Small children like to take a pet for a walk, and parents want a toy that does this with nothing to charge or switch on. We need a plush puppy on a leash that walks on its own legs when a child of two to five tows it across wood, tile or short carpet. The head should wobble and the puppy should make a soft sound as it goes. It is also hugged, sat on, pulled about and wiped with a damp cloth, so it must feel soft in the arms and nothing hard or sharp may come through the fur.

It sells from the shelf in an open display pack. The face and fur can be touched there, the puppy must not fall out in transport, and the buyer frees it at home with scissors.

The maker is a soft-toy factory that also makes its own hard parts. Its plastic tools open in a straight line and have no side movements. Hand sewing after filling is its slowest work and should be kept to a few seams.

| Target | Value |
|---|---|
| Yearly volume | 200,000 |
| Factory cost, packed | at most €7 |
| Standing height | at most 330 mm |
| Shelf space, packed | 300 wide × 330 deep × 350 mm high |
| Packed mass | at most 1 kg |
| Towing speed | 0.5 to 1.2 m/s, staying upright |
| Child's hand above floor | 380 to 500 mm |
| Walking life | 50 hours |
| Leash length (toy safety standard) | under 800 mm |
| Pull on leash, paws and anything graspable (same standard) | 90 N, nothing comes off |
| Pull on seams (same standard) | 70 N |
| Power | no batteries |

The designer's answer:

**What the leash has to do**

The child's pull is the only drive, so the gait has to come from grip and spring. A sole grips, its leg is dragged back, the sole slips and the leg snaps forward. I allow 570 g for the puppy, or about 1.4 N on each paw at rest. The leash may be just under 800 mm long. With 785 mm from its anchor, 93 mm above the floor, to a hand at 380 to 500 mm, it rises at 21 to 31 degrees and takes some weight off the paws. I estimate that about 0.8 N of grip is left per paw.

The other load case is abuse: 90 N on the leash, on a paw or on anything that hangs.

**Legs that are their own hinges**

Rigid legs on pins with return springs would walk, but they need four pivots and four extra springs, and €7 leaves little room for that. Coil-spring legs are simple but equally soft in every direction. At the rate I need, 1 N sideways would splay a paw by 25 mm. I choose a flat leaf with its broad face forward, which bends fore and aft and hardly at all sideways.

The leaf is 0.45 mm spring steel. Over 94 mm of leaf about 17 mm wide, EI = 206,000 × 17 × 0.45³/12 = 26,600 N mm². With the floor 33 mm beyond the foot, the rate is 3EI/(127³ − 33³) = 0.04 N/mm, so 0.8 N of grip gives a step of up to 20 mm. At 0.6 mm the same grip would give about 8 mm, a shuffle.

Thinner fails too. On a diagonal pair, with the leash slack, each leg carries up to 2.8 N. A 127 mm column fixed at the top buckles at about 4.1 N in 0.45 mm strip, but at 1.2 N in 0.3 mm. The legs lean 18 degrees forward, so a paw lifts as it springs ahead.

At a full 25 degree swing the paw moves 54 mm and the steel pushes with 2.2 N. At the 15 mm wrist, 62 mm above the floor, that is about 270 MPa; beside the clamp, where the leaf also twists, I estimate about 320. Fifty hours at 5 Hz is 900,000 cycles, which this stress should survive in strip at 46 HRC.

A 90 N pull along the leg passes up to 3.9 mm from the leaf. At the wrist that bends it with 350 N mm, about 700 MPa, against a yield near 1,350 MPa.

Bent to and fro often enough, a leaf cracks, and foam alone could let its sharp end through the plush. So 0.2 mm woven tape is bonded round each leaf down to the paw, and its root is clamped with the steel. If I take 2,000 N/mm² for the tape, its two faces add 2 × 2,000 × 17 × 0.2 × 0.325² = 1,440 N mm², or 5%, and the step shrinks from 20 to about 19 mm.

**Joining four legs**

At shoulders and hips the roots of a left and a right leaf lie on each other between a moulded block and a cap. All four screws and both pegs then hold both leaves and their tapes. The jaws curve away at R30, so the leaf doesn't bend over a sharp edge. One block serves both ends.

The spine between them should let the body twist and sway but not sag. A round wire soft enough in yaw would be just as soft in pitch: 1 N of drag at a paw, 123 mm below, would tip the shoulders by about 14 degrees. A 24 × 0.5 mm strip on edge has the same softness in yaw and is over 2,000 times stiffer in pitch. Its end tabs are riveted to the blocks.

The head sits on a coil of 2 mm spring wire, 6.5 turns at 8 mm radius. With 327 mm of wire it gives about 0.4 N m per radian. The 99 g head, centred 75 mm up, needs only 0.07 to stay upright, and it should nod at about 3.5 Hz. I estimate 650 MPa at a 60 degree nod, so I give it no stop.

**Where the pull goes**

Sewing the leash to the skin is cheapest, but seams are only proved to 70 N and the leash must hold 90. So it is bar-tacked round an 11 mm long, 3.8 mm thick bar on the chest cap and leaves through the chest seam. Taken as simply supported, the bar sees 90 × 11/8 = 124 N mm, or 23 MPa, well within ABS. A raised shut-off in the tool forms its underside without a side core. A bought 20 mm jingle bell makes the sound. It hangs in a closed ribbon loop whose ends are tacked under the leash's lap.

**Paws that grip, then let go**

All four paws use the same shell, base, sole and cuff clamp. ABS gives a slick toe. The rubber sole stands 4 mm below it and is set 5 mm ahead of the ankle. I estimate that a drag of about 0.7 N tips the paw onto the toe, which lets go.

A glued sole relies on one bond that a child will pick at. I drop the sole in from inside, with a 19 × 32 mm flange behind a 16.3 × 22.3 mm window. Two 13 mm screws close base and shell and pass through the sleeve's hem into the clamp, so paw, cloth and spring are one joint.

**Softness round steel**

Loose fibre alone would let the skeleton wander to the skin. Two moulded foam halves are glued to the spine and to each other, with pockets at the waist so that it can bend, and 4 mm wadding goes round them. Each leg leaf gets a 5 mm die-cut foam pad on both faces. Head, neck and tail are filled with loose fibre, which keeps them light and floppy.

The skin is 1 mm plush. Panels are cut and stretched over pads, with 4 mm allowances turned inward, and left and right mirror each other. Springs are zinc-flake coated against damp wiping. At 200,000 a year, stamping the leaves and moulding the hard parts pay for their tools.

**Assembly and the pack**

Blocks are riveted to the spine, and each leg to its clamp. The legs are taped, padded and laid on the pegs. Leash, bell and neck spring go on the loose chest cap, then both caps are screwed down. Foam and wadding follow. The finished skin is drawn over from above through the open belly seam, the legs are fed down their sleeves, and the paws are screwed on. Fibre is blown into head and neck. Only nape, belly and collar are then sewn by hand. A worn paw opens with two screws; the rest isn't meant for service. There is no wiring.

The rear paws span about 247 mm, which sets a 260 mm wide card tray. The puppy stands on a 15 degree card ramp, held by four nylon ankle ties knotted underneath. The buyer cuts them. Whether they hold the puppy in transport is still to be shown by dropping and shaking the pack.

**Check against the brief**

The model below doesn't have the longer body that the weak spots call for. That, the costing, and the proof that a taped leg and the neck wire break safely hold up its release.

- Standing height: met, about 290 mm.
- Shelf space: met with the present body, about 260 × 290 × 305 mm, with the nose overhanging the tray and the tail tuft as the highest point. With the care label standing out behind, the depth is 308 mm; the label is cloth and folds. The depth is to be checked again with the longer one.
- Packed mass: met on paper. I declare 860 g, which is what the pieces add up to. To be weighed.
- Leash: met as drawn, 785 mm against 800. Sewing tolerance and stretch must together stay under 15 mm, which samples have to show.
- No batteries: met.
- 90 N: to be tested. By the sums above the leash bar holds, and so does a leg that is pulled along its length. I estimate 150 N to pull a sole through its window. Head, ears, tail, nose, tongue, collar and care label hang on seams alone, so those seams must be proved to 90 N, not 70.
- 70 N on seams: to be tested.
- Speed, hand height and staying upright: missed at 1.2 m/s, where the paws of the present body can touch and trip it. Below that, to be tested on wood, tile and short carpet.
- Walking life: to be tested.
- Being sat on: to be tested. Pressed flat, a leaf sees about 850 MPa by my estimate, below its yield.
- Cost: not costed. That must be done against the €7, hand work included, before release. Passive legs, one paw for all corners and one block for both ends serve it.
- Volume: served by stamped, moulded and die-cut parts.

Weak spots: 90 N across a leaf's face bends it for good, as it would any leaf soft enough to walk. The temper is kept low so that it bends inside its foam and doesn't break. Bent to and fro often enough it will still crack, and a sharp end could come through the plush. The tape round each leaf must hold such an end in; bending legs until they break has to prove it, and the tape may shorten the step by more than I estimate. The neck wire has only loose fibre round it, so it must be bent to breaking too, and sleeved if an end comes through. Front and rear paws stand about 45 mm apart, so if both legs swing their full 25 degrees towards each other the paws touch. That is most likely at 1.2 m/s and could trip the puppy. So spine and body must become longer, by as much as towing at 1.2 m/s shows to be needed. Two full swings would take 2 × 54 − 45 = 63 mm, and the pack has only 40 mm of depth to spare. If the body needs more, a flatter ramp must draw the nose back. Even level, the present body is about 286 mm long with its tongue, which leaves 44 mm; beyond that the paws must become shorter. The rear track is 18 mm wider than the front, which makes four different leg springs instead of two.

design.py (build123d, millimetres) builds the pieces and their assembly, and ends with product, the parts list, where each made piece names the folder of its shop programs. Its other words: bodies: what moves as one, the first standing still; joins: how the copies of a body hold; joints: a tree, each at 0 in the pose drawn; lifted: off the floor for this move; order: each copy with the way it comes from, and how far; show: about six seconds of the product at work; comes_out: pulls right out; slings: cloth or cord fast to two bodies; yearly: how many are made in a year; spec: the ratings, loads, sizes and flows of such a product; drives: what moves each axis. Part 1 of 3:

FILE: design.py
"""Leash-led walking plush puppy in its display tray: a spring-steel skeleton bedded in foam, moulded paws and a stuffed plush skin."""
import math
from collections import namedtuple
from functools import cache
from itertools import dropwhile

from build123d import *


# ---------------------------------------------------------------- sizes
# The puppy's own frame: z = 0 under its soles, nose toward -y. It stands nose down on the tray's ramp.
RAMP_ANGLE, RAMP_HEIGHT = 15, 24
ON_RAMP = Pos(0, 0, RAMP_HEIGHT) * Rot(RAMP_ANGLE, 0, 0)
PUPPY = ON_RAMP * Pos(2, 0, 0) * Rot(0, 0, 2)
HEAD = Pos(-7, -42, 230) * Rot(0, -8.5, 0)
FRONT, REAR = 0, 1
TRACK, ANKLE_Y, TOE_OUT = (82, 91), (-39, 74), 6  # front and rear: from the middle to each ankle, and along the puppy; degrees

PLUSH, EAR_PLY, APPLIQUE, FELT, TAPE = 1, 1, 0.5, 2, 1
NECK_LOOSE, NECK_PLAY, TAIL_LOOSE = 2, 4, 5  # neck and tail are filled loosely, so that they swing
ALLOWANCE, STUB = 4, 8  # seams are sewn inside out, so that both allowances stand inward; tubes go this far into their holes

# Head: z, half width, face y, back y, y of the widest line
HEAD_ROWS = [(-63, 22, -16, 36, 9), (-60, 38, -33, 44, 4), (-53, 55, -46, 49, 0), (-43, 64, -54, 52, -2), (-29, 70, -58, 54, -3), (-11, 73, -59, 53, -3),
             (10, 70, -57, 46, -3), (30, 58, -51, 34, -5), (44, 41, -40, 22, -7), (52, 22, -27, 9, -9), (55, 6, -14, -4, -9)]
THROAT_Z, THROAT_SEAM_Z = -61, -55  # the throat gusset
CROWN_SEAM_Y = 2
GUSSET = [(24, -20), (29, 8), (42, 50), (44, 70)]  # x, z of the forehead seam
# Muzzle and jaw: y, half width, bottom z, top z, z of the widest line
MUZZLE_ROWS = [(-36, 38, -39, 8, -22), (-46, 38, -39, 8, -22), (-55, 38, -39, 8, -22), (-62, 35.5, -38, 7.5, -21.5), (-70, 29.5, -35.5, 4, -20), (-77, 20.5, -31, -2, -17.5), (-81.5, 11, -23.5, -6, -14), (-83.5, 4, -13.5, -8.5, -11)]
JAW_ROWS = [(-34, 21, -53, -41.2, -45), (-46, 21, -53, -41.2, -45), (-56, 21, -53, -41.2, -45), (-62, 19, -52, -41.6, -45.5), (-67, 14, -50.5, -42.6, -46), (-69.5, 7, -48.6, -44.2, -46.3)]
MUZZLE_ROOT, JAW_ROOT = -43, -40
NOSE = Plane((0, -71.3, -1.3), x_dir=(1, 0, 0), z_dir=(0, -0.64, 0.77))
NOSE_EDGE = [(0, 15.6, 12.1), (0.5, 16.4, 12.9), (1.8, 16.8, 13.3)]  # where it turns in
NOSE_ROWS = [(-6, 18.5, 14.5), (0, 17.5, 14), (3, 16.3, 12.8), (6, 12.5, 9.7), (8, 7.2, 5.5), (8.7, 3, 2.3)]  # height, half width, half height
EYE = Plane((47, -39, 5), x_dir=(0.66, 0.75, 0), z_dir=(0.75, -0.66, 0.13))
EYE_OVAL, WHITE_OVAL, IRIS_OVAL, PUPIL_OVAL = (0, 0, 14, 19), (0, -0.2, 12.6, 17.3), (-0.3, 1.7, 11.4, 14.8), (-1, 4.2, 9.2, 12.8)  # x, y, half axes
WHITE_TOP, IRIS_TOP = [(-15, -7), (15, 6)], [(-15, -3), (15, 22)]  # where the crescents end
GLINT, SPARK = (-5, 7, 2.8, 5), (2.5, 3, 1.7, 2)
BROW = Plane((48, -23, 33), x_dir=(0.66, 0.75, 0), z_dir=(0.62, -0.546, 0.56))
BROW_OUTLINE = [(-5, -3.5), (-4.5, 1.5, 2.5), (0, 3.5, 4), (6, 0.8), (5.5, -0.2), (-1, 0, 3), (-4, -4)]
LIP = Plane((0, -79, -25), x_dir=(1, 0, 0), z_dir=(0, -0.8, -0.6))
LIP_WIDTH, LIP_FORK = 1.8, 11
LIP_LINE = [(LIP_WIDTH / 2, -13), (LIP_WIDTH / 2, 12.5)]
LIP_TOP = [(-13.5, 0), (-13.5, APPLIQUE), (-16.1, APPLIQUE), (-17.5, -1.3), (-17, -1.3), (-15.9, 0)]  # y, z over the edge of the nose's seat
TONGUE = Pos(0, -58, -41.1) * Rot(0, 0, 180)
MOUTH_WIDTH, MOUTH_DEPTH, TONGUE_WIDTH, TONGUE_TIP, TONGUE_RADIUS, TONGUE_DROOP = 34, 8, 25, 24, 16, 68

# Ears. Both are cut to one pattern: u from the root, v toward the front edge, corner radius. The lining is narrower, so that the dark ply rolls round that edge
EAR_PATTERN = [(4, -22, 4), (66, -36, 90), (132, -32, 30), (132, 32, 30), (62, 32, 100), (4, 21, 4)]
LINING_PATTERN = [(4, -22, 4), (66, -36, 90), (132, -32, 30), (132, 30, 30), (62, 24, 100), (4, 13, 4)]
# Each lies flopped back as packed: its side, the way its lining looks, a net at even steps of u and v that it drapes over, and its folds (three points, height, width)
EAR_STEP, EAR_HALF = 20, 40
Ear = namedtuple("Ear", "side facing net folds")
EARS = {"left": Ear(1, (5, -4.7, 7.3),
                    [[(75, -10, 7), (63, -9, 21), (48, -17, 32), (35, -20, 38), (21, -23, 51)],
                     [(76, -4, 9), (69, -9, 27), (56, -8, 44), (44, -6, 56), (39, -11, 58)],
                     [(82, 9, 3), (76, 6, 20), (67, 13, 36), (60, 13, 50), (51, 3, 55)],
                     [(95, 27, -2), (90, 25, 21), (75, 27, 30), (68, 27, 41), (54, 22, 49)],
                     [(90, 44, -9), (87, 43, 9), (78, 46, 23), (72, 47, 36), (60, 46, 39)],
                     [(99, 54, -20), (97, 59, 1), (91, 63, 19), (77, 66, 30), (65, 67, 36)],
                     [(107, 74, -22), (109, 79, -3), (103, 80, 17), (86, 81, 28), (74, 81, 39)],
                     [(113, 96, -24), (109, 99, -6), (99, 98, 11), (89, 97, 30), (78, 96, 47)]],
                    [((0, 15), (59, 24), (114, 26), 3.5, 6), ((8, 6), (56, 12), (122, 11), 4.5, 9.5), ((11, 1), (65, 0), (119, -11), -6.5, 6.5), ((16, -5), (28, -4), (40, -30), 6.5, 6),
                     ((13, -11), (26, -17), (25, -31), -2, 6), ((60, -1), (54, -16), (58, -35), -4.5, 6), ((62, -8), (86, -18), (108, -29), 4, 7)]),
        "right": Ear(-1, (7.6, -1.9, 6.2),
                     [[(64, -9, 25), (56, -6, 26), (56, -9, 28), (40, -25, 36), (22, -38, 48)],
                      [(92, -16, 27), (77, 0, 35), (62, -2, 38), (44, -12, 53), (29, -15, 62)],
                      [(103, -16, 29), (92, 3, 39), (70, 12, 42), (53, 7, 46), (37, 3, 51)],
                      [(104, 1, 17), (101, 12, 31), (83, 20, 35), (63, 15, 37), (43, 15, 44)],
                      [(111, 7, 0), (101, 17, 10), (83, 29, 19), (66, 29, 27), (44, 33, 31)],
                      [(114, 8, -14), (90, 26, -14), (74, 39, -7), (65, 44, 4), (47, 52, 8)],
                      [(110, 15, -42), (80, 35, -40), (67, 47, -28), (61, 51, -14), (52, 60, -2)],
                      [(98, 26, -65), (78, 38, -56), (65, 53, -45), (56, 63, -31), (50, 71, -15)]],
                     [((1, 15), (58, 25), (114, 24), 1.5, 6), ((9, 3), (21, -8), (38, -21), -2, 5.5), ((23, 25), (34, 1), (46, -25), 4, 7)])}

# Torso, from the tail's root to the chest: back (y, z), belly (y, z), half width
TORSO_ROWS = [(116, 212, 134, 212, 9), (113, 207, 138, 206, 13), (104, 200, 146, 194, 28), (97, 195, 152, 169, 44), (92, 192, 151, 132, 54), (87, 190, 133, 99, 56),
              (80, 188, 102, 87, 56), (64, 182, 70, 82, 54), (43, 174, 44, 79, 52), (18, 168, 18, 77, 51), (-4, 166, -4, 78, 49), (-22, 162, -22, 83, 44),
              (-36, 153, -36, 91, 34), (-45, 140, -45, 104, 20), (-48.5, 127, -48.5, 117, 5.5)]
TAIL_ROOT_Z = 207
BELLY_SEAM = [(-50, 165), (-4, 119), (105, 134), (170, 134)]  # y, z, through both armholes
NECKLINE = Plane((0, -23, 152), x_dir=(1, 0, 0), z_dir=(0, -0.57, 0.82))
COLLAR, COLLAR_THICK = Plane((0, -24, 153), x_dir=(1, 0, 0), z_dir=(0, -0.82, 0.57)), 1.5
COLLAR_OUTER = [(8, 35), (26, 28), (36, 12), (36, -10), (26, -32), (13, -48), (4, -54)]
COLLAR_INNER = [(7, 26), (21, 20), (29, 8), (28, -9), (18, -28), (9, -40), (3, -45.5)]
LABEL, LABEL_AT, LABEL_ANGLE = (20, 24), (146, 150), 50  # its size; y and z of its root
# Tail: x, z, radius, lean
TAIL_Y = 125
TAIL_ROWS = [(3.5, 192, 9.5, -3), (2.5, 200, 9.5, -10), (0, 207, 9.7, -26), (-6, 215, 10, -56), (-17, 220, 9.5, -74), (-31, 223, 9, -83), (-44, 224, 9, -90), (-58, 224, 9, -90)]
TAIL_END_X, TAIL_SEAM = -44, (-70, 0.6, 12)  # the lengthwise seam: bearing, depth, width in degrees
# Tuft, y along the stem and z plumb. Its fur flows from the stem's end over and down: outer side (y, z), inner side (y, z), half depth
TUFT_ROWS = [(0, 10.5, 0, -10.5, 10.5), (5, 16, 1.5, -13, 13.5), (14, 23, 2.5, -16, 17), (29, 25, 4, -19, 19), (47, 15, 5, -23, 20), (60, -3, 6, -28, 20), (68, -25, 7, -35, 19), (72, -47, 9, -43, 17.5), (75, -74, 12, -53, 16)]
TUFT_END = [(62, -22, 9, -33, 16), (55, -36, 17, -39, 10), (42, -44, 30, -44, 2.5)]  # the dense pile thins out inside the locks
TUFT_ROOM = [(5, 8, 5, -8, 8), (13, 17, 7, -12, 12), (29, 20, 9, -16, 15), (45, 10, 11, -20, 16), (55, -5, 12, -25, 16), (56, -21, 15, -29, 12), (49, -31, 24, -33, 5)]  # the inside of the fur cap
# Its locks, tier by tier: count, degrees that they spread over, where along the flow they start and end, half width, half thickness, how far out root and tip lie
LOCKS = [(3, 80, 0.06, 0.38, 2.5, 1.3, -3, 8), (12, 300, 0.07, 0.66, 4.5, 1.7, -3, 2.5), (15, 330, 0.22, 0.84, 4.5, 1.8, -3.5, 2), (17, 360, 0.36, 0.95, 4.5, 2, -6, 0), (7, 360, 0.45, 0.93, 4.5, 3, -10, -9)]
LOCK_WAVE, LOCK_STAGGER = 5, 0.045  # degrees that a lock wanders; how uneven their ends are

# Leg sleeves, from the cuff up: x and y from the ankle, z, half width, half depth, lean, pitch; folds: z, bearing, slant, depth, width
HEM_Z, CUFF_RADIUS, HEM_HOLE, HEM_EDGE = 29, 20, 22, 0.6
MOUTH_Z, MOUTH_PITCH = 54, -36  # the paw's mouth is high in front
TIE_AT, TIE_RADIUS, TIE_CORD, KNOT = (0, 5, 62), 19.5, 2, 5.5
slanted = lambda radius, pitch: radius / math.cos(math.radians(pitch))
ANKLE = (-TIE_AT[1] * math.sin(math.radians(TOE_OUT)), *TIE_AT[1:], TIE_RADIUS, TIE_RADIUS, TOE_OUT * math.sin(math.radians(MOUTH_PITCH)), MOUTH_PITCH)  # drawn in by the tie
CUFF = [(0, 0, z, CUFF_RADIUS, slanted(CUFF_RADIUS, pitch), 0, pitch) for z, pitch in ((HEM_Z, 0), ((HEM_Z + MOUTH_Z) / 2, MOUTH_PITCH / 2), (MOUTH_Z, MOUTH_PITCH))] + [ANKLE]
SLEEVE_ROWS = (CUFF + [(-3, 12, 71, 22, 22.5, -4, -28), (-7, 17, 83, 26, 25, -12, -15), (-13, 24, 96, 27, 26, -24, -4), (-25, 31, 110, 24, 25, -38, 0), (-41, 36, 120, 24, 27, -55, 0), (-58, 38, 127, 25, 27, -68, 0), (-68, 38, 130, 25, 27, -70, 0)],
               CUFF + [(2, 12, 73, 27, 25, 0, -28), (-1, 17, 87, 32, 28, -4, -15), (-3, 22, 102, 35, 31, -13, -4), (-11, 27, 118, 35, 31, -30, 0), (-32, 31, 131, 34, 31, -55, 0), (-56, 32, 136, 34, 30, -74, 0), (-72, 32, 137, 34, 30, -78, 0)])
SLEEVE_FOLDS = ([(73, -70, 4, 2, 3.5), (88, -80, 9, 5.5, 6), (106, -125, -8, 4, 4), (81, 90, -6, 3, 4), (102, 60, 8, 3.5, 4)],
                [(72, -120, -4, 2, 3.5), (81, -30, -4, 6, 5), (102, -85, 12, 7.5, 6), (123, -50, 10, 6, 4), (92, 110, -8, 4, 4.5), (113, 80, 8, 4, 4.5)])
SLEEVE_ROOT = (27, 33)  # the x at which each sleeve ends inside the torso

# Paws, about the ankle's axis: y and z of the middle, half width, to the toe, to the heel, pitch
PAW_WALL, PAW_RIM, PAW_PARTING, PAW_WIDEST_Y = 1.5, 4, 25, -9
WELL_RADIUS, WELL_WALL, PEDESTAL_RADIUS, PEDESTAL, BEAD_RADIUS, BEAD = 20.2, 1.2, 10.5, 0.75, 17.6, 0.3
WAISTLINE, MOUTH_RADIUS = (PAW_WIDEST_Y, PAW_PARTING, 31.5, 35.5, 33, 0), 21.5
SHELL_ROWS = [WAISTLINE, (-8.6, 31, 31.1, 35.4, 32.5, -7), (-7, 38, 29.5, 35.2, 31.4, -17), (-4, 46, 26.3, 33, 29.6, -27), (0, MOUTH_Z, MOUTH_RADIUS, *[slanted(MOUTH_RADIUS, MOUTH_PITCH)] * 2, MOUTH_PITCH)]
BASE_ROWS = [(PAW_WIDEST_Y, z, half, toe, heel, 0) for z, half, toe, heel in ((4, 21, 18, 21), (7, 24.5, 24.5, 26), (12, 28, 30.5, 30), (19, 30.8, 34.5, 32.4))] + [WAISTLINE]
TOE_ANGLE, TOE_GROOVE = 24, 2.2
PAW_MOUTH = Plane(Pos(0, 0, MOUTH_Z) * Rot(MOUTH_PITCH, 0, 0))
PAW_SCREWS, TOWER = [(-14.5, 0), (14.5, 0)], 8.6  # they pass through the hem; the diameter of their towers at the top
FOOT_RIVETS, CUFF_PEGS, CUFF_PEG = [(-4.5, -3), (4.5, -3)], [(-5, 5.5), (5, 5.5)], 3
CLAMP_RADIUS, CLAMP_HEIGHT, CLAMP_WALL = 18.6, 10.5, 1.8
# The sole lies ahead of the ankle. Dragged with 0.7 N the paw tips 12 degrees, rolls onto its slick toe and lets go; with the leash taut the rubber holds about 0.8 N
SOLE, SOLE_Y, SOLE_ROCKER, RIDGES, RIDGE_PITCH, RIDGE_HEIGHT = (16, 22), -5, 30, 7, 3, 1
SOLE_CORNER, SOLE_POCKET, POSTS, POST, POST_Z = 5, (4, 14.5), [(0, SOLE_Y - 5), (0, SOLE_Y + 5)], 3, 3.5
SOLE_FLANGE, FLANGE_CORNER, FLANGE_THICK = (19, 32), 8, 4.5  # shut inside the paw; at 60 Shore A it is too stiff for a child to pull through the window
SCREW, SCREW_LENGTH, CLEARANCE, PILOT, BOSS = 2.9, 13, 3.3, 2.3, 6  # tapping screws, with two diameters of full thread in each boss
EYE_SCREW_LENGTH, EYE_SCREW_FLANGE, SCREW_PITCH = 9.5, 10, 1.3
RIVET, RIVET_GRIP, RIVET_HEAD = 2.5, 2.5, (4.4, 1.5)
DRAFT, PIN_DRAFT, LEAD_IN, ROOT_RADIUS = 1, 0.6, 0.4, 0.6

# Skeleton, of spring strip at 46 HRC. A paw gives about 0.04 N/mm fore and aft, and the legs lean forward, so that a paw lifts as it springs ahead.
# Front and rear paws stand 46 apart, more than the 40 by which they close in a trot. A leaf sees about 850 MPa with the puppy pressed flat.
# A leaf that is wrenched across its face bends and stays whole, inside its foam
STRIP, LEG_STRIP, STRIP_RADIUS, BAR = 0.5, 0.45, 2.5, 12  # spine; legs; BAR: half the height of the spine
LEG_ROOT, LEG_TOP, LEG_LEAN, LEG_DROP, FOOT_WIDTH, FOOT_LENGTH, FOOT_Y = -19, 14, 18, 94, 17, 11, 2  # the roots of a pair of legs lie on each other
ARMPIT, SHOULDER, ELBOW = (-34, -BAR, 28), (-30, LEG_TOP, 30), (1, -18, 50)  # x from the ankle, y and radius of the leaf's corners
WRIST_WIDTH, WRIST_Y, FLARE_Y = 14, -65, -89
LEG_SWING, NECK_SWAY, NECK_NOD = 25, 30, [-20, 60]  # degrees; the head goes until it is pressed into a shoulder, the back or the chest
LEG_TAPE, TAPE_FROM, TAPE_END = 0.2, 20, 3  # the woven tape round each leaf: its thickness, where it closes round the steel, how far above the foot it ends
GUARD, GUARD_FROM, GUARD_END, GUARD_MARGIN = 5, 25.5, 7.5, 3.5  # the foam on each face of a leaf: its thickness, where it starts, how far above the foot it ends, how far it stands past the edges
BLOCK_SCREWS, BLOCK_PEGS, PEG = [(x, y) for x in (-14, 14) for y in (-7, 7)], [(-11, 0), (11, 0)], 4
BLOCK_WIDTH, BLOCK_TOP, BLOCK_BOTTOM, BLOCK_FLOOR, BLOCK_RIM, BLOCK_DEPTH, BOSS_TOP, CAP_FLOOR, CAP_DEPTH = 50, 15.5, -17, 3.6, 1.8, 8.5, 11, 2.5, 5
JAW_FROM, JAW_RADIUS = 18.5, 30  # block and cap curve away from the leaf where it leaves them
TAB_LENGTH, TAB_RIVETS = 7.3, [(-6.3, -6.5), (-6.3, 6.5)]  # the spine's tabs, on the back of each block
LEASH_SLOT, LEASH_BAR, LEASH_BAR_AT = (11, 2.5), 3.8, (-33.5, 6)  # the bar's y and z on the chest cap: low, just inside the chest seam
CHEEK, CHEEK_DEPTH, CHEEK_WEB_Y, CHEEK_ROOT = 2.2, 11, -28.5, 1.1  # the two ribs that carry the bar, the web between them, and the radius at their roots
# Neck: a coil of spring wire with an eye at each end. It gives 0.4 N m a radian every way, so the head nods at 3.5 Hz; it sees 160 MPa at 15 degrees and 650 at 60
WIRE, WIRE_BEND, WIRE_EYE, COIL_RADIUS, COIL_TURNS, COIL_PITCH = 2, 4, 300, 8, 6.5, 4.5  # WIRE_EYE: degrees
LOWER_SHANK, NECK_ANGLE, NECK_RISE, UPPER_SHANK = 13, 37, 4, 26
WIRE_EYE_Y, SEAT, SEAT_BOSS, SEAT_RIB, GUIDE_AT, GUIDE = 3, 8.5, 5.8, 1.5, 10.5, (7, 2.5)  # what each eye is screwed on
NECK_CAP, NECK_CAP_WALL = (38, 7), 2

# Body foam, in two halves under a layer of wadding. It keeps the skeleton in the middle of the torso and out of reach
WADDING, FOAM_CORNER, FOAM_DRAFT = 4, 4, 4
BLOCK_ROOM, SLEEVE_ROOMS = (12.5, 7, 19), [(-5, 124, 31, 31), (116, 135, 44, 38)]  # on the block's side, on the cap's, above; y, z and half axes
# Pockets in the flat face of a half (depth; y, z, radius): two leave the waist free to bend, one lightens the rump, one takes chest cap, neck spring and leash
FOAM_POCKETS = [(19, [(7, 93, 8), (108, 98, 8), (102, 175, 10), (27, 154, 8)]), (31, [(33, 106, 8), (65, 108, 8), (65, 152, 8), (33, 143, 8)]), (17, [(109, 157, 5), (137, 146, 6), (137, 187, 10), (113, 187, 6)]),
                (12, [(-16, 70), (-1, 140), (-1, 170), (-42, 170), (-27, 135, 10), (-33, 108, 4), (-60, 108), (-60, 70)])]

# Leash: sewn round its bar, out through the chest seam under the collar's tip and over the bell, then folded to and fro on the ramp (length, skew of the fold), ending in a hand loop.
# From bar to loop's end it stays under the 800 that a pull toy may have, also when taut; it rises at 21 to 31 degrees to a child's hand
LEASH_WIDTH, LEASH_HEADING, LEASH_LOOP, LOOP_RADIUS, LEASH_LAP, STITCH_GAP, NEUTRAL = 10, -10, 28, LEASH_BAR / 2 + 0.05, 15, 0.05, 0.5
LEASH_EXIT, LEASH_SAG, LEASH_FOLDS, HAND_LOOP = 28, (106, 13), [(102, 5), (79, 8), (74, 9), (79, 5), (115, -44), (72, 49)], 78
BELL_DIAMETER, BELL_HEIGHT, BELL_EYE, BELL_WIRE = 20, 16, (8, 5), 1.2
RIBBON_WIDTH, RIBBON_FROM, RIBBON_LAP, RIBBON_RADIUS, RIBBON_CLOSE = 5, 10, 12, 0.9, 30  # both ends lie under the leash's lap, and are bar-tacked with it

# Tray
CARD, TRAY_WIDTH, TRAY_FRONT, TRAY_BACK, FRONT_HEIGHT, BACK_HEIGHT, GLUE_FLAP = 1.5, 260, -100, 108, 69, 151, 25
HEADER = [(-46, 69, 1), (-45, 98, 7), (-30, 99, 10), (-21, 95, 10), (42, 93, 10), (54, 78, 6), (47, 69, 1)]  # x, z of the front wall's crest
RAMP_END, RAMP_LIP, UNPACK = 105, 18, 160
TIE_HOLE, TIE_SPREAD = 3.5, 10  # a pair of holes under each heel
TIE_STRAND = [(1.2, 22.5, 48.5), (3, 25, 32), (4, 25.2, 19), (TIE_SPREAD / 2, 20, 4)]  # from the knot behind the ankle down round the heel

# ---------------------------------------------------------------- sculpted bodies
Ring = namedtuple("Ring", "x y z half front back full_front full_back pitch lean", defaults=(2, 2, 0, 0))


def eased(rows, count):
    """Rings at even steps, on curves that pass through the given ones and never overshoot them."""
    steps = [math.hypot(math.dist(a[:3], b[:3]), max(abs(v - u) for u, v in zip(a[3:6], b[3:6]))) for a, b in zip(rows, rows[1:])]
    rates = [[(v - u) / h for u, v in zip(a, b)] for a, b, h in zip(rows, rows[1:], steps)]
    slopes = [rates[0], *([2 * p * q / (p + q) if p * q > 0 else 0 for p, q in zip(a, b)] for a, b in zip(rates, rates[1:])), rates[-1]]
    for i in range(count):
        s, k = i * sum(steps) / (count - 1), 0
        while k < len(steps) - 1 and s > steps[k]:
            s, k = s - steps[k], k + 1
        t, h = s / steps[k], steps[k]
        yield Ring(*((1 + 2 * t) * (1 - t) ** 2 * a + t * (1 - t) ** 2 * h * p + t * t * (3 - 2 * t) * b + t * t * (t - 1) * h * q for a, b, p, q in zip(rows[k], rows[k + 1], slopes[k], slopes[k + 1])))


def spanned(rows, count):
    """Rings that stand on the plane x = 0, each between a point of an upper and one of a lower line."""
    spans = [span[:5] for span in eased([Ring(*row, 0) for row in rows], count)]
    return [Ring(0, (y0 + y1) / 2, (z0 + z1) / 2, half, depth := math.hypot(y0 - y1, z0 - z1) / 2, depth, 2.1, 2.1, math.degrees(math.atan2(z0 - z1, y0 - y1)) % 360) for y0, z0, y1, z1, half in spans]


def moved(point, way, by):
    return [p + w * by for p, w in zip(point, way)]


@cache
def lattice(rows, count, around, relief):
    """The planes of the rings, the points round each, and the way inward from each point."""
    grid, planes = [], []
    for r in eased(rows, count):
        plane, points = Plane(Pos(r.x, r.y, r.z) * Rot(r.pitch, r.lean, 0)), []
        middle, axes = tuple(plane.origin), list(zip(plane.x_dir, plane.y_dir))
        for k in range(around):
            bearing = 90 + 360 * (k + 0.5) / around
            c, s = math.cos(math.radians(bearing)), math.sin(math.radians(bearing))
            depth, full = (r.front, r.full_front) if s < 0 else (r.back, r.full_back)
            out = [u * r.half * c + v * depth * s for u, v in axes]
            points.append(moved(middle, out, (abs(c) ** full + abs(s) ** full) ** (-1 / full) - (relief(r.z, bearing) / math.hypot(*out) if relief else 0)))
        grid.append(points)
        planes.append(plane)

    def inward(i, k):
        (a, b, c), (u, v, w) = moved(grid[i][(k + 1) % around], grid[i][k - 1], -1), moved(grid[min(i + 1, count - 1)][k], grid[max(i - 1, 0)][k], -1)
        normal = (c * v - b * w, a * w - c * u, b * u - a * v)
        return [n / math.hypot(*normal) for n in normal]

    return planes, grid, [[inward(i, k) for k in range(around)] for i in range(count)]


def skinned(grid, tolerance):
    """The solid inside these rings of points."""
    skin = Face.make_surface_from_array_of_points([ring + ring[:1] for ring in grid], tol=tolerance, min_deg=3, max_deg=3)
    return Solid(Shell([skin, *(Face(Wire([edge])) for edge in skin.edges() if edge.is_closed)]))


def hull(rows, wall=0.0, count=60, around=60, relief=None, ends=(1, 1)):
    """A smooth solid through the rings, or with wall the room inside it. relief(z, bearing) sinks the surface; an end of -1 leaves the room open there."""
    planes, grid, inward = lattice(tuple(rows), count, around, relief)
    if wall:
        grid = [[moved(p, n, wall) for p, n in zip(*ring)] for ring in zip(grid, inward)]
        for i, way, end in ((0, 1, ends[0]), (-1, -1, ends[1])):
            lid = planes[i].offset(way * end * wall)
            height = lambda p: (Vector(p) - lid.origin).dot(lid.z_dir)
            grid = grid[::way]
            grid = ([[moved(p, lid.z_dir, -height(p)) for p in grid[0]]] + list(dropwhile(lambda ring: min(way * height(p) for p in ring) < 0.01, grid[1:])))[::way]
    return skinned(grid, 0.06)


def off(bearing, aim):
    """Degrees from aim to bearing, the short way round."""
    return (bearing - aim + 180) % 360 - 180


def above(plane, reach=400):
    """All that lies on the upper side of the plane."""
    return Solid.make_box(2 * reach, 2 * reach, reach, plane.shift_origin(plane.from_local_coords((-reach, -reach, 0))))


def prism(face, plane=Plane.XY, start=-200, end=200):
    return Solid.extrude(plane.offset(start).location * face, plane.z_dir * (end - start))


def outline(points):
    """A face through the corners (x, y), or (x, y, radius) where they are rounded."""
    corners, edges, path = [Vector(p[0], p[1]) for p in points], [], []
    for k, p in enumerate(points):
        here, back, on = corners[k], (corners[k - 1] - corners[k]).normalized(), (corners[(k + 1) % len(points)] - corners[k]).normalized()
        run = p[2] / math.tan(math.radians(back.get_angle(on)) / 2) if len(p) > 2 else 0
        path.append((here + back * run, here + on * run, -back))
    for (_, last, _), (start, end, way) in zip(path[-1:] + path, path):
        edges += [Edge.make_line(last, start)] * ((start - last).length > 1e-6)
        if (end - start).length > 1e-6:
            edges.append(Edge.make_tangent_arc(start, way, end))
    return upright(Face(Wire(edges)))


def upright(face):
    return face if face.normal_at().Z > 0 else -face


def rounded_outline(points):
    loop = Edge.make_spline([Vector(p) for p in points], periodic=True)
    return upright(Face(Wire([loop.trim(k / 3, (k + 1) / 3) for k in range(3)])))


def both_sides(half):
    """The whole outline from one half."""
    return half + [(-p[0], *p[1:]) for p in half[::-1]]


def oval(x, y, a, b):
    return Face(Wire([Edge.make_ellipse(a, b)])).translate((x, y))


def skin_of(solid):
    return max(solid.faces().filter_by(GeomType.PLANE, reverse=True), key=lambda f: f.area)


def shadow(face, plane, count=28):
    """The outline that a curved patch has, seen along the plane's normal."""
    rim = face.outer_wire()
    return rounded_outline([tuple(plane.to_local_coords(rim.position_at(k / count)))[:2] for k in range(count)])


def biggest(shapes):
    return max(shapes.solids(), key=lambda s: s.volume)


def mirrored(plane):
    """The frame of the same piece on the other side."""
    flip = lambda v: Vector(-v.X, v.Y, v.Z)
    return Plane(flip(plane.origin), x_dir=-flip(plane.x_dir), z_dir=flip(plane.z_dir))


def other_side(part):
    with BuildPart() as piece:
        add(part)
        mirror(about=Plane.YZ, mode=Mode.REPLACE)
    return piece.part


@cache
def head(wall=0.0):
    """With the flat throat that the neck is sewn into."""
    skull = hull([Ring(0, mid, z, half, mid - face, back - mid, 1.75, 2.2) for z, half, face, back, mid in HEAD_ROWS], wall, 56, 72)
    return biggest(skull.cut(above(Plane.XY.offset(THROAT_Z + wall).reverse())))


def snout(rows, wall, full):
    return hull([Ring(0, y, mid, half, mid - low, top - mid, *full, 90) for y, half, low, top, mid in rows], wall, 40)


@cache
def muzzle(wall=0.0):
    """With the flat seat that the nose is sewn on."""
    return biggest(snout(MUZZLE_ROWS, wall, (2.2, 1.9)).cut(above(NOSE.offset(-wall))))


@cache
def jaw(wall=0.0):
    return snout(JAW_ROWS, wall, (2, 2.6))


@cache
def nose(wall=0.0):
    return hull([Ring(0, 0, z, a, b, b, 1.75, 2.3) for z, a, b in (NOSE_ROWS if wall else NOSE_EDGE + NOSE_ROWS[2:])], wall, 24, 48)


@cache
def torso(wall=0.0):
    return hull(spanned(TORSO_ROWS, 90), wall, 90, 72)


@cache
def sleeve(rear, wall=0.0):
    """The left one, about its ankle's y."""

    def wrinkles(z, bearing):
        return sum(depth * math.exp(-((z - at - slant * math.sin(math.radians(off(bearing, aim)))) / width) ** 2 - (off(bearing, aim) / 65) ** 2) for at, aim, slant, depth, width in SLEEVE_FOLDS[rear])

    return hull([Ring(TRACK[rear] + x, y, z, a, b, b, pitch=pitch, lean=lean) for x, y, z, a, b, lean, pitch in SLEEVE_ROWS[rear]], wall, 140, 60, wrinkles)


@cache
def tail(wall=0.0):
    aim, depth, width = TAIL_SEAM
    return hull([Ring(x, 0, z - TAIL_ROOT_Z, r, r, r, lean=lean) for x, z, r, lean in TAIL_ROWS], wall, 30, 64, lambda z, bearing: depth * math.exp(-(off(bearing, aim) / width) ** 2))


@cache
def paw(upper, wall=0.0):
    def toes(z, bearing):
        fade = (1 + math.cos(math.pi * min(max((z - 27) / 13, 0), 1))) / 2
        return TOE_GROOVE * fade * sum(math.exp(-(off(bearing, -90 + side * TOE_ANGLE) / 5.5) ** 2) for side in (-1, 1))

    full = lambda z: 2 + 0.2 * min((MOUTH_Z - z) / (MOUTH_Z - PAW_PARTING), 1)
    rings = [Ring(0, y, z, half, toe, heel, full(z), 2, pitch) for y, z, half, toe, heel, pitch in (SHELL_ROWS if upper else BASE_ROWS)]
    return hull(rings, wall, 24 if upper else 14, 144, toes, (-1, -1) if upper else (1, -1))


def blend(points, t):
    """The point at t on the cubic B-spline of these points, which ends at the first and the last."""
    points = [points[0] * 2 - points[1], *points, points[-1] * 2 - points[-2]]
    k = min(max(math.floor(t), 0), len(points) - 4)
    s = t - k
    weights = ((1 - s) ** 3, 3 * s ** 3 - 6 * s * s + 4, 3 * (s + s * s - s ** 3) + 1, s ** 3)
    return sum((p * (w / 6) for p, w in zip(points[k:], weights)), Vector())


def ridge(fold, u, v, count=32):
    """How far a fold lifts the cloth there."""
    *through, height, width = fold
    line = [[a * (1 - t) * (1 - 2 * t) + 4 * b * t * (1 - t) + c * t * (2 * t - 1) for a, b, c in zip(*through)] for t in (k / count for k in range(count + 1))]
    near = sum(math.dist(p, q) * math.exp(-(math.hypot((p[0] + q[0]) / 2 - u, (p[1] + q[1]) / 2 - v) / width) ** 2) for p, q in zip(line, line[1:]))
    return height * near / width / math.sqrt(math.pi)


@cache
def ear_line(name, v):
    return [blend([Vector(p) for p in row], (v + EAR_HALF) / EAR_STEP) for row in EARS[name].net]


def normal_of(surface, u, v, step=0.1):
    return (surface(u + step, v) - surface(u - step, v)).cross(surface(u, v + step) - surface(u, v - step)).normalized()


def draped(name, u, v):
    """Where that point of the pattern lies on the head, between ply and lining."""
    ear, smooth = EARS[name], lambda u, v: blend(ear_line(name, v), u / EAR_STEP)
    x, y, z = smooth(u, v) + normal_of(smooth, u, v) * sum(ridge(fold, u, v) for fold in ear.folds)
    return Vector(ear.side * x, y, z)


@cache
def ear_frame(name):
    """x along the root seam, z the way the lining looks."""
    ear, (back, front) = EARS[name], (draped(name, *EAR_PATTERN[k][:2]) for k in (0, -1))
    facing = Vector(ear.side * ear.facing[0], *ear.facing[1:]).normalized()
    return Plane((back + front) / 2, x_dir=facing.cross(back - front).cross(facing), z_dir=facing)


@cache
def ear_grid(name, step=2):
    """Points of the draped cloth, each with the way its lining looks."""
    ear, frame = EARS[name], ear_frame(name)
    spot = cache(lambda u, v: frame.to_local_coords(draped(name, u, v)))
    return [[(spot(u, v), normal_of(spot, u, v, 0.5) * ear.side) for v in range(-EAR_HALF, EAR_HALF + 1, step)] for u in range(-step, EAR_STEP * (len(ear.net) - 1) + 1, step)]


@cache
def ear_sheet(name, lift):
    """All that lies under the face between ply and lining, or under the face that is lift above it."""
    spots = [[point + normal * lift for point, normal in line] for line in ear_grid(name)]
    return Solid.extrude(Face.make_surface_from_array_of_points(spots, tol=0.08, min_deg=3, max_deg=3), (0, 0, -120))


@cache
def ear_pattern(name, lining, count=130):
    """The draped pattern, as a prism."""
    rim = outline(LINING_PATTERN if lining else EAR_PATTERN).outer_wire()
    return prism(rounded_outline([tuple(ear_frame(name).to_local_coords(draped(name, *tuple(rim @ (k / count))[:2])))[:2] for k in range(count)]), start=-90, end=70)


# ---------------------------------------------------------------- sewn panels
Panel = namedtuple("Panel", "body seam pattern")  # it covers the body above the plane of one seam, inside a pattern that is drawn on that plane


def inside_seams(panel, inset):
    with BuildSketch() as pattern:
        add(outline(panel.pattern))
        if inset:
            offset(amount=-inset, kind=Kind.INTERSECTION)
    return pattern.face()


def region(panel, inset=0.0):
    """All that lies so far inside the panel's seams."""
    return prism(inside_seams(panel, inset), panel.seam, inset, 180)


def sewn(panel, openings=()):
    """A panel with its allowances turned in."""
    outside, inside, core, seams = panel.body(), biggest(panel.body(PLUSH).intersect(region(panel, PLUSH))), panel.body(ALLOWANCE), region(panel)
    with BuildPart() as piece:
        add(outside)
        add(seams, mode=Mode.INTERSECT)
        for hollow in (inside, core, *openings):
            add(hollow, mode=Mode.SUBTRACT)
    return biggest(piece.part)


def allowances(panels):
    """The room that the allowances of these panels and of their mirror images take."""
    walls = [biggest(region(panel).cut(region(panel, PLUSH))) for panel in panels]
    walls += [wall.mirror(Plane.YZ) for wall in walls]
    return biggest(walls[0].fuse(*walls[1:])).cut(panels[0].body(ALLOWANCE))


# ---------------------------------------------------------------- folded sheet
Fold = namedtuple("Fold", "start end angle radius thickness")  # the flap lies to the left of start -> end; a positive angle folds up
Sheet = namedtuple("Sheet", "points holes flaps", defaults=((), ()))  # holes: x, y, diameter and, for a slot along x, its length; flaps: (Fold, Sheet)


def hinge_line(fold):
    frame = Plane(Vector(fold.start), x_dir=Vector(fold.end) - Vector(fold.start), z_dir=(0, 0, 1)).location
    return frame, fold.thickness + fold.radius if fold.angle > 0 else -fold.radius


def flap(fold):
    """The flap's frame: x along the fold from its start, y away from it."""
    frame, height = hinge_line(fold)
    return frame * Pos(0, 0, height) * Rot(fold.angle, 0, 0) * Pos(0, 0, -height)


def bend(fold):
    frame, height = hinge_line(fold)
    length = math.dist(fold.start, fold.end)
    edge = Face(Wire.make_polygon([(0, 0, 0), (length, 0, 0), (length, 0, fold.thickness), (0, 0, fold.thickness)]))
    return frame * Solid.revolve(edge, abs(fold.angle), Axis((0, 0, height), (math.copysign(1, fold.angle), 0, 0)))


def tab(width, length, radius):
    return [(0, 0), (width, 0), (width, length, radius), (0, length, radius)]


def folded(base, thickness):
    with BuildPart() as piece:
        sheets = [(Location(), base)]
        for frame, sheet in sheets:
            with BuildSketch(frame):
                add(outline(sheet.points))
                for x, y, diameter, *length in sheet.holes:
                    with Locations((x, y)):
                        if length:
                            SlotOverall(*length, diameter, mode=Mode.SUBTRACT)
                        else:
                            Circle(diameter / 2, mode=Mode.SUBTRACT)
            extrude(amount=thickness)
            for fold, child in sheet.flaps:
                add(frame * bend(fold))
                sheets.append((frame * flap(fold), child))
    return piece.part


# ---------------------------------------------------------------- head
@cache
def face_openings(start=0):
    """Where muzzle and jaw are set in."""
    return [prism(shadow(max(body.intersect(Face.make_rect(200, 200, Plane.XZ.offset(-root - 3))).faces(), key=lambda f: f.area), Plane.XZ), Plane.XZ, start, 120) for body, root in ((muzzle(), MUZZLE_ROOT), (jaw(), JAW_ROOT))]


FACE_SEAM, NAPE_SEAM, WIDE = Plane.XZ.offset(-CROWN_SEAM_Y), Plane((0, CROWN_SEAM_Y, 0), x_dir=(-1, 0, 0), z_dir=(0, 1, 0)), 90
FOREHEAD = Panel(head, FACE_SEAM, both_sides(GUSSET))
CHEEK_PANEL = Panel(head, FACE_SEAM, [(0, GUSSET[0][1]), (0, THROAT_SEAM_Z), (WIDE, THROAT_SEAM_Z), (WIDE, GUSSET[-1][1]), *GUSSET[::-1]])
NAPE = Panel(head, NAPE_SEAM, [(0, THROAT_SEAM_Z), (0, GUSSET[-1][1]), (-WIDE, GUSSET[-1][1]), (-WIDE, THROAT_SEAM_Z)])


@cache
def make_forehead():
    return sewn(FOREHEAD, face_openings())


@cache
def make_left_cheek():
    return sewn(CHEEK_PANEL, face_openings())


def make_right_cheek():
    return other_side(make_left_cheek())


@cache
def make_left_nape():
    return sewn(NAPE)


def make_right_nape():
    return other_side(make_left_nape())


def throat_hole():
    """The neck's own outline."""
    section = (HEAD.inverse() * NECK.location * neck()).intersect(Face.make_rect(200, 200, Plane.XY.offset(THROAT_Z + PLUSH / 2)))
    return prism(shadow(section.faces()[0], Plane.XY, 40))


def cup(outside, inside, rim):
    """A hollow shape, open at the plane rim."""
    with BuildPart() as piece:
        add(outside)
        add(inside, mode=Mode.SUBTRACT)
        split(bisect_by=rim)
    return piece.part


def make_throat():  # a shallow dish, sewn on the allowances of cheeks and napes
    dish, hole = cup(head(), head(PLUSH), Plane.XY.offset(THROAT_SEAM_Z).reverse()), throat_hole()
    with BuildPart() as piece:
        add(dish)
        add(hole, mode=Mode.SUBTRACT)
    return piece.part


def make_muzzle():
    return cup(muzzle(), muzzle(PLUSH), Plane.XZ.offset(-MUZZLE_ROOT))


def make_jaw():
    return cup(jaw(), jaw(PLUSH), Plane.XZ.offset(-JAW_ROOT))


def nose_room():
    """The inside, and the opening that the turned-in edge leaves."""
    inside, (_, a, b) = nose(PLUSH), NOSE_ROWS[1]
    with BuildPart() as hollow:
        add(inside)
        split(bisect_by=Plane.XY.offset(PLUSH))
        with BuildSketch(Plane.XY.offset(PLUSH)):
            Ellipse(a - ALLOWANCE - 2 * PLUSH, b - ALLOWANCE - 2 * PLUSH)
        extrude(amount=-STUB - PLUSH)
        fillet(hollow.edges().filter_by(GeomType.ELLIPSE).group_by(Axis.Z)[-1], PLUSH + 0.2)
    return hollow.part


def make_nose():  # its edge is turned in, and sewn on the muzzle
    outside, inside = nose(), nose_room()
    with BuildPart() as piece:
        add(outside)
        add(inside, mode=Mode.SUBTRACT)
    return piece.part


def crescent(outer, inner, ends):
    (x0, y0), (x1, y1) = ends
    return max(oval(*outer).cut(oval(*inner), outline([(x0, y0), (x1, y1), (x1, 40), (x0, 40)])).faces(), key=lambda f: f.area)


# Embroidery, run on each panel in one hooping; a field of satin stitch is drawn as one layer. Each: what it lies on, its frame, its outline, the layers under it
PATCHES = {"eye": (head, EYE, lambda: oval(*EYE_OVAL), 0),
           "eye_white": (head, EYE, lambda: crescent(WHITE_OVAL, IRIS_OVAL, WHITE_TOP), 1),
           "iris": (head, EYE, lambda: crescent(IRIS_OVAL, PUPIL_OVAL, IRIS_TOP), 1),
           "brow": (head, BROW, lambda: outline(BROW_OUTLINE), 0),
           "lip_line": (muzzle, LIP, lambda: outline(both_sides(LIP_LINE)), 0)}


def patch_seat(name, plies=0):
    """What the patch lies on, in its own frame."""
    body, frame, _, under = PATCHES[name]
    return frame.offset(-(under + plies) * APPLIQUE).to_local_coords(body())


@cache
def patch(name):
    shape, top, seat = PATCHES[name][2](), patch_seat(name, 1), patch_seat(name)
    with BuildPart() as piece:
        extrude(shape, amount=12, both=True)
        add(top, mode=Mode.INTERSECT)
        add(seat, mode=Mode.SUBTRACT)
    return piece.part


def make_left_eye():
    return patch("eye")


def make_right_eye():
    return other_side(patch("eye"))


def make_left_eye_white():
    return patch("eye_white")


def make_right_eye_white():
    return other_side(patch("eye_white"))


def make_left_iris():
    return patch("iris")


def make_right_iris():
    return other_side(patch("iris"))


def make_left_brow():
    return patch("brow")


def make_right_brow():
    return other_side(patch("brow"))


def make_lip_line():  # it runs up to the nose, and forks along its lower edge
    line, seat, (_, a, b) = patch("lip_line"), LIP.location.inverse() * NOSE.location, NOSE_EDGE[1]
    with BuildPart() as piece:
        with BuildSketch(seat):
            Ellipse(a + LIP_WIDTH / 2, b + LIP_WIDTH / 2)
            Ellipse(a, b, mode=Mode.SUBTRACT)
            with Locations((0, -b)):
                Rectangle(LIP_FORK, b, mode=Mode.INTERSECT)
        extrude(amount=APPLIQUE)
        with BuildSketch(seat * Plane.YZ.location):
            Polygon(*LIP_TOP, align=None)
        extrude(amount=LIP_WIDTH / 2, both=True)
        add(line)
    return piece.part


def dot(size):
    with BuildPart() as piece:
        with BuildSketch():
            Ellipse(*size[2:])
        extrude(amount=APPLIQUE)
    return piece.part


def make_glint():
    return dot(GLINT)


def make_spark():
    return dot(SPARK)


def on_eye(size):
    """The frame of a highlight on the left eye."""
    point, normal = max(head().find_intersection_points(Axis(EYE.from_local_coords(size[:2]), EYE.z_dir)), key=lambda hit: hit[0].dot(EYE.z_dir))
    return Plane(point + normal * (APPLIQUE - 0.05), x_dir=EYE.y_dir.cross(normal), z_dir=normal)


MOUTH = [(-MOUTH_WIDTH / 2, 0), (MOUTH_WIDTH / 2, 0), (MOUTH_WIDTH / 2, 2), (TONGUE_WIDTH / 2, MOUTH_DEPTH), (-TONGUE_WIDTH / 2, MOUTH_DEPTH), (-MOUTH_WIDTH / 2, 2)]
TONGUE_FOLD = Fold((-TONGUE_WIDTH / 2, MOUTH_DEPTH), (TONGUE_WIDTH / 2, MOUTH_DEPTH), -TONGUE_DROOP, TONGUE_RADIUS, FELT)
TONGUE_SHEET = Sheet(MOUTH, flaps=[(TONGUE_FOLD, Sheet(tab(TONGUE_WIDTH, TONGUE_TIP, TONGUE_WIDTH / 2 - 0.5)))])


def make_tongue():
    return folded(TONGUE_SHEET, FELT)


def ear_ply(name, lining):
    pattern, middle, face = ear_pattern(name, lining), ear_sheet(name, 0), ear_sheet(name, EAR_PLY if lining else -EAR_PLY)
    with BuildPart() as piece:
        add(pattern)
        add(face if lining else middle, mode=Mode.INTERSECT)
        add(middle if lining else face, mode=Mode.SUBTRACT)
    return piece.part


def make_left_ear():
    return ear_ply("left", False)


def make_left_ear_lining():
    return ear_ply("left", True)


def make_right_ear():
    return ear_ply("right", False)


def make_right_ear_lining():
    return ear_ply("right", True)


# ---------------------------------------------------------------- torso, sleeves and tail
FLANK = Panel(torso, Plane.YZ, [*BELLY_SEAM, (BELLY_SEAM[-1][0], TAIL_ROOT_Z), (BELLY_SEAM[0][0], TAIL_ROOT_Z)])
BELLY = Panel(torso, Plane.YZ, [*BELLY_SEAM, (BELLY_SEAM[-1][0], 0), (-80, 0), (-80, BELLY_SEAM[0][1])])


@cache
def armholes():
    """Prisms along x that the sleeves are set into."""
    middle = skin_of(torso(PLUSH / 2))
    rims = [max(middle.intersect(sleeve(rear, -0.2).translate((0, ANKLE_Y[rear], 0))).faces(), key=lambda f: f.area) for rear in (0, 1)]
    return [prism(shadow(rim, Plane.YZ, 40), Plane.YZ) for rim in rims]


def torso_openings():
    return [*armholes(), above(NECKLINE, 45)]


def seam_gaps():
    """Where neck and tail pass between the allowances of the middle seam. The leash is caught in that seam, whose lips are drawn shut"""
    stem = Solid.make_cylinder(TAIL_ROWS[2][2] + PLUSH / 2, 3 * STUB, Plane((0, TAIL_Y, TAIL_ROOT_Z - 2 * STUB)))
    return [NECK.location * neck_length(neck(0.05)), stem]


def leash_gap():
    return room(LEASH_OUT.location, (-LEASH_SLOT[0] / 2, LEASH_SLOT[0] / 2), (-TAPE - 2 * APPLIQUE - 3 * STITCH_GAP, TAPE + STITCH_GAP), (0, 2 * LEASH_EXIT))


@cache
def make_left_belly():
    return sewn(BELLY, torso_openings() + seam_gaps())


def make_right_belly():
    return other_side(make_left_belly())


@cache
def make_left_flank():
    return sewn(FLANK, torso_openings() + seam_gaps())


def make_right_flank():
    return other_side(make_left_flank())


THROAT = Plane(HEAD * Pos(0, 0, THROAT_Z))
NECK = Plane(NECKLINE.origin, x_dir=NECKLINE.z_dir.cross(THROAT.z_dir), z_dir=NECKLINE.z_dir)


@cache
def neck(wall=0.0):
    """An upright tube that fits the neckline."""
    rim = shadow(torso(PLUSH).intersect(Face.make_rect(90, 90, NECKLINE)).faces()[0], Plane.XY, 20).outer_wire()
    points = [rim.position_at(k / 20) for k in range(20)]
    inward = [(points[(k + 1) % 20] - points[k - 1]).normalized().cross(Vector(0, 0, 1)) for k in range(20)]
    way = math.copysign(wall, inward[0].dot(points[10] - points[0]))
    return NECK.to_local_coords(prism(rounded_outline([p + n * way for p, n in zip(points, inward)]), start=105, end=195))


NECK_TOP = Plane(NECK.location.inverse() * THROAT.location).offset(STUB)


def neck_length(solid):
    """From inside the neckline to inside the throat."""
    with BuildPart() as piece:
        add(solid)
        split(bisect_by=Plane.XY.offset(-STUB))
        split(bisect_by=NECK_TOP, keep=Keep.BOTTOM)
    return piece.part


def make_neck():
    return neck_length(neck().cut(neck(PLUSH)))


def collar_pattern():
    return prism(rounded_outline(both_sides(COLLAR_OUTER)).cut(rounded_outline(both_sides(COLLAR_INNER))).faces()[0], start=-30, end=40)


def make_collar():
    pattern, outside, inside = collar_pattern(), COLLAR.to_local_coords(torso(-COLLAR_THICK)), COLLAR.to_local_coords(torso())
    with BuildPart() as piece:
        add(pattern)
        add(outside, mode=Mode.INTERSECT)
        add(inside, mode=Mode.SUBTRACT)
    return piece.part


LABEL_FOLD = Fold((-LABEL[0] / 2, STUB), (LABEL[0] / 2, STUB), LABEL_ANGLE, 1, APPLIQUE)  # the root is caught in the back seam
LABEL_SHEET = Sheet([(-LABEL[0] / 2, 0), (LABEL[0] / 2, 0), LABEL_FOLD.end, LABEL_FOLD.start], flaps=[(LABEL_FOLD, Sheet(tab(*LABEL, 2)))])


def make_care_label():
    return folded(LABEL_SHEET, APPLIQUE)


def toed_out(points):
    """Points of a left paw, as they lie about its ankle."""
    return [tuple((Rot(0, 0, TOE_OUT) * Pos(point)).position)[:2] for point in points]


def hem_holes(rear):
    return [(TRACK[rear], 0, HEM_HOLE), *((TRACK[rear] + x, y, CLEARANCE) for x, y in toed_out(PAW_SCREWS))]


@cache
def left_sleeve(rear):
    outside, inside = sleeve(rear), sleeve(rear, PLUSH)
    with BuildPart() as piece:
        add(outside)
        add(inside, mode=Mode.SUBTRACT)
        split(bisect_by=Plane.YZ.offset(SLEEVE_ROOT[rear]))
        for x, y, diameter in hem_holes(rear):  # the hem is gathered under the cuff clamp, and the paw's screws pass through it
            with Locations((x, y, HEM_Z)):
                Cylinder(diameter / 2, 4 * PLUSH, mode=Mode.SUBTRACT)
        with BuildSketch(Plane.XZ.shift_origin((TRACK[rear], 0, HEM_Z))):
            Polygon((CUFF_RADIUS - HEM_EDGE - 1, -1), (CUFF_RADIUS + 1, -1), (CUFF_RADIUS + 1, HEM_EDGE + 1), align=None)
        revolve(axis=Axis((TRACK[rear], 0, 0), (0, 0, 1)), mode=Mode.SUBTRACT)
    return piece.part


def make_front_left_sleeve():
    return left_sleeve(0)


def make_front_right_sleeve():
    return other_side(left_sleeve(0))

def make_rear_left_sleeve():
    return left_sleeve(1)


def make_rear_right_sleeve():
    return other_side(left_sleeve(1))


def tail_length(solid, end):
    """From inside the rump to that x."""
    with BuildPart() as piece:
        add(solid)
        split(bisect_by=Plane.XY.offset(-STUB))
        split(bisect_by=Plane.YZ.offset(end))
    return piece.part


def make_tail_stem():
    return tail_length(tail().cut(tail(PLUSH)), TAIL_END_X - STUB)


def lock(rings, bearing, start, end, width, thickness, root, tip, count=30):
    """One lock of fur: it rises out of the pile, flows with it and thins to a wisp."""
    @cache
    def middle(k, lift=0):
        t = k / count
        r, turn = rings[round((start + (end - start) * t) * (len(rings) - 1))], math.radians(bearing + LOCK_WAVE * math.sin(4 * t + bearing))
        out = tip * t + root * (1 - t) ** 4 + lift
        return (Pos(0, r.y, r.z) * Rot(r.pitch, 0, 0) * Pos((r.half + out) * math.sin(turn), (r.back + out) * math.cos(turn))).position

    grid = []
    for k in range(count + 1):
        along = middle(min(k + 2, count)) - middle(max(k - 2, 0))
        section, size = Plane(middle(k), x_dir=along.cross(middle(k, 1) - middle(k)), z_dir=along), 0.15 + 0.85 * math.sin(math.pi * (0.1 + 0.9 * k / count)) ** 1.5
        grid.append([section.from_local_coords((size * width * math.cos(a), size * thickness * math.sin(a))) for a in (math.pi * (j / 10 + 0.5) for j in range(20))])
    return skinned(grid, 0.08)


def tuft_locks():
    rings = spanned(TUFT_ROWS, 4000)
    return [lock(rings, spread * ((k + 0.5 + 0.25 * math.sin(2.4 * k + count)) / count - 0.5), start, end + LOCK_STAGGER * math.sin(4.1 * k), *sizes) for count, spread, start, end, *sizes in LOCKS for k in range(count)]


def make_tail_tuft():  # a cap of long-pile fur, its hairs drawn as locks
    pile, inside, locks = hull(spanned(TUFT_ROWS[:6] + TUFT_END, 30), 0, 30, 36), hull(spanned(TUFT_ROOM, 20), 0, 20, 24), tuft_locks()
    with BuildPart() as piece:
        add(pile)
        add(locks)
        add(inside, mode=Mode.SUBTRACT)
        with Locations(Rot(90, 0, 0)):
            Cylinder(TAIL_ROWS[-1][2] - 0.2, 2 * STUB, mode=Mode.SUBTRACT)  # gathered round the stem
    return piece.part


# ---------------------------------------------------------------- paws
CLAMP_FLOOR, PAW_FLOOR = RIVET_GRIP - LEG_STRIP, BASE_ROWS[0][1] + PAW_WALL
TOWER_TOP, CLAMP_Z = HEM_Z - PAW_WALL, HEM_Z + PEDESTAL
FOOT_Z = CLAMP_Z + CLAMP_FLOOR
TAPER, PIN_TAPER = math.tan(math.radians(DRAFT)), math.tan(math.radians(PIN_DRAFT))
UP, DOWN = (Align.CENTER, Align.CENTER, Align.MIN), (Align.CENTER, Align.CENTER, Align.MAX)


def paw_place(side, rear):
    return Pos(side * TRACK[rear], ANKLE_Y[rear], 0) * Rot(0, 0, side * TOE_OUT)


def well(walls=0.0):
    """The hollow that takes the cuff, with that share of its wall and floor."""
    radius = WELL_RADIUS + walls * WELL_WALL
    cone = Solid.make_cone(radius, radius + MOUTH_Z * TAPER, MOUTH_Z, Plane.XY.offset(HEM_Z - walls * PAW_WALL))
    return cone.fillet(ROOT_RADIUS + walls * WELL_WALL, [cone.edges().sort_by(Axis.Z)[0]])


def towers(top, bottom, grow=0.0):
    """The two columns that the paw's screws stand in."""
    radius = TOWER / 2 + grow
    return [Solid.make_cone(radius + (top - bottom) * TAPER, radius, top - bottom, Plane((x, y, bottom))) for x, y in PAW_SCREWS]


def make_paw_shell():
    outside, room, pockets = paw(True), paw(True, PAW_WALL).cut(well(1), above(PAW_MOUTH.offset(-PAW_RIM))), towers(TOWER_TOP, TOWER_TOP - 3, 0.15)
    post = TOWER_TOP - POST_Z + 0.2  # it presses 0.2 into the sole
    with BuildPart() as piece:
        add(outside)
        add(room, mode=Mode.SUBTRACT)
        add(well(), mode=Mode.SUBTRACT)
        with Locations((0, 0, HEM_Z)):  # the cuff clamp bears here, so that the hem is squeezed and not crushed
            Cone(PEDESTAL_RADIUS, PEDESTAL_RADIUS - 0.2, PEDESTAL, align=UP)
        with BuildSketch(Plane.XZ.shift_origin((BEAD_RADIUS, 0, HEM_Z))):  # a bead that bites into the hem all round
            Polygon((-2 * BEAD, 0), (2 * BEAD, 0), (BEAD / 2, BEAD), (-BEAD / 2, BEAD), align=None)
        revolve(axis=Axis.Z)
        with Locations(*[(x, y, TOWER_TOP + 1) for x, y in PAW_SCREWS]):  # rims that pilot and clock the base's towers
            Cone(TOWER / 2 + 1.3, TOWER / 2 + 1.45, 3, align=DOWN)
        add(pockets, mode=Mode.SUBTRACT)
        with Locations(*[(x, y, TOWER_TOP) for x, y in POSTS]):
            Cone(POST / 2 - post * PIN_TAPER, POST / 2, post, align=DOWN)
        for points, diameter in ((PAW_SCREWS, CLEARANCE), (FOOT_RIVETS, RIVET_HEAD[0] + 0.6), (CUFF_PEGS, CUFF_PEG + 0.2)):
            with Locations(*[(x, y, TOWER_TOP) for x, y in points]):
                Cylinder(diameter / 2, PAW_WALL + PEDESTAL, align=UP, mode=Mode.SUBTRACT)
    return piece.part


def make_paw_base():
    outside, room = paw(False), paw(False, PAW_WALL)
    columns, bores = towers(TOWER_TOP, PAW_FLOOR - 0.5), towers(TOWER_TOP - PAW_WALL, 0, -WELL_WALL)
    with BuildPart() as piece:
        add(outside)
        add(room, mode=Mode.SUBTRACT)
        add(columns)
        chamfer(piece.edges().group_by(Axis.Z)[-1], LEAD_IN)
        add(bores, mode=Mode.SUBTRACT)
        with Locations(*[(x, y, TOWER_TOP) for x, y in PAW_SCREWS]):
            Cylinder(CLEARANCE / 2, 3 * PAW_WALL, mode=Mode.SUBTRACT)
        with BuildSketch(Plane.XY.offset(PAW_FLOOR)):  # the window that the sole looks through
            with Locations((0, SOLE_Y)):
                RectangleRounded(SOLE[0] + 0.3, SOLE[1] + 0.3, SOLE_CORNER)
        extrude(amount=-2 * PAW_WALL, mode=Mode.SUBTRACT)
    return piece.part


def make_sole():  # dropped into the base from inside; two posts of the shell hold it down and keep it from folding
    rise = lambda y: y * y / (2 * SOLE_ROCKER)
    ridges = [(k - (RIDGES - 1) / 2) * RIDGE_PITCH for k in range(RIDGES)]
    tread = [(y + dy, rise(y + dy) + dz) for y in ridges for dy, dz in ((-1, RIDGE_HEIGHT), (-0.6, 0), (0.6, 0), (1, RIDGE_HEIGHT))]
    with BuildPart() as piece:
        with BuildSketch(Plane.XY.offset(PAW_FLOOR)):
            RectangleRounded(*SOLE, SOLE_CORNER)
        extrude(amount=-PAW_FLOOR - 1, taper=3)
        with BuildSketch(Plane.YZ):
            add(outline([*tread, (SOLE[1], PAW_FLOOR), (-SOLE[1], PAW_FLOOR)]))
        extrude(amount=SOLE[0], both=True, mode=Mode.INTERSECT)
        with BuildSketch(Plane.XY.offset(PAW_FLOOR)):
            RectangleRounded(*SOLE_FLANGE, FLANGE_CORNER)
        extrude(amount=FLANGE_THICK, taper=3)
        with BuildSketch(Plane.XY.offset(PAW_FLOOR + FLANGE_THICK)):
            SlotOverall(SOLE_POCKET[1], SOLE_POCKET[0], rotation=90)
        extrude(amount=POST_Z - PAW_FLOOR - FLANGE_THICK, taper=3, mode=Mode.SUBTRACT)
    return piece.part


def make_cuff_clamp():  # a closed cup, riveted under the spring's foot: it pinches the whole hem and takes the paw's screws
    inner = CLAMP_RADIUS - CLAMP_WALL
    with BuildPart() as piece:
        with BuildSketch(Plane.XZ):
            Polygon((0, 0), (CLAMP_RADIUS - LEAD_IN, 0), (CLAMP_RADIUS, LEAD_IN), (CLAMP_RADIUS - CLAMP_HEIGHT * TAPER, CLAMP_HEIGHT), (inner + CLAMP_HEIGHT * TAPER, CLAMP_HEIGHT),
                    (inner, CLAMP_FLOOR + 1), (inner - 1, CLAMP_FLOOR), (0, CLAMP_FLOOR), align=None)
        revolve(axis=Axis.Z)
        with Locations(*CUFF_PEGS):
            Cone(CUFF_PEG / 2 - 0.15, CUFF_PEG / 2, PAW_WALL + PEDESTAL, align=DOWN)
        chamfer(piece.edges().group_by(Axis.Z)[0], LEAD_IN)
        with Locations(*PAW_SCREWS):
            Cone(BOSS / 2 + CLAMP_HEIGHT * TAPER, BOSS / 2, CLAMP_HEIGHT, align=UP)
            Cone(PILOT / 2, PILOT / 2 + CLAMP_HEIGHT * PIN_TAPER, CLAMP_HEIGHT, align=UP, mode=Mode.SUBTRACT)
            Cone(PILOT / 2 + LEAD_IN, PILOT / 2, LEAD_IN, align=UP, mode=Mode.SUBTRACT)
        with Locations(*FOOT_RIVETS):
            Cylinder(RIVET / 2 + 0.05, CLAMP_FLOOR, align=UP, mode=Mode.SUBTRACT)
    return piece.part
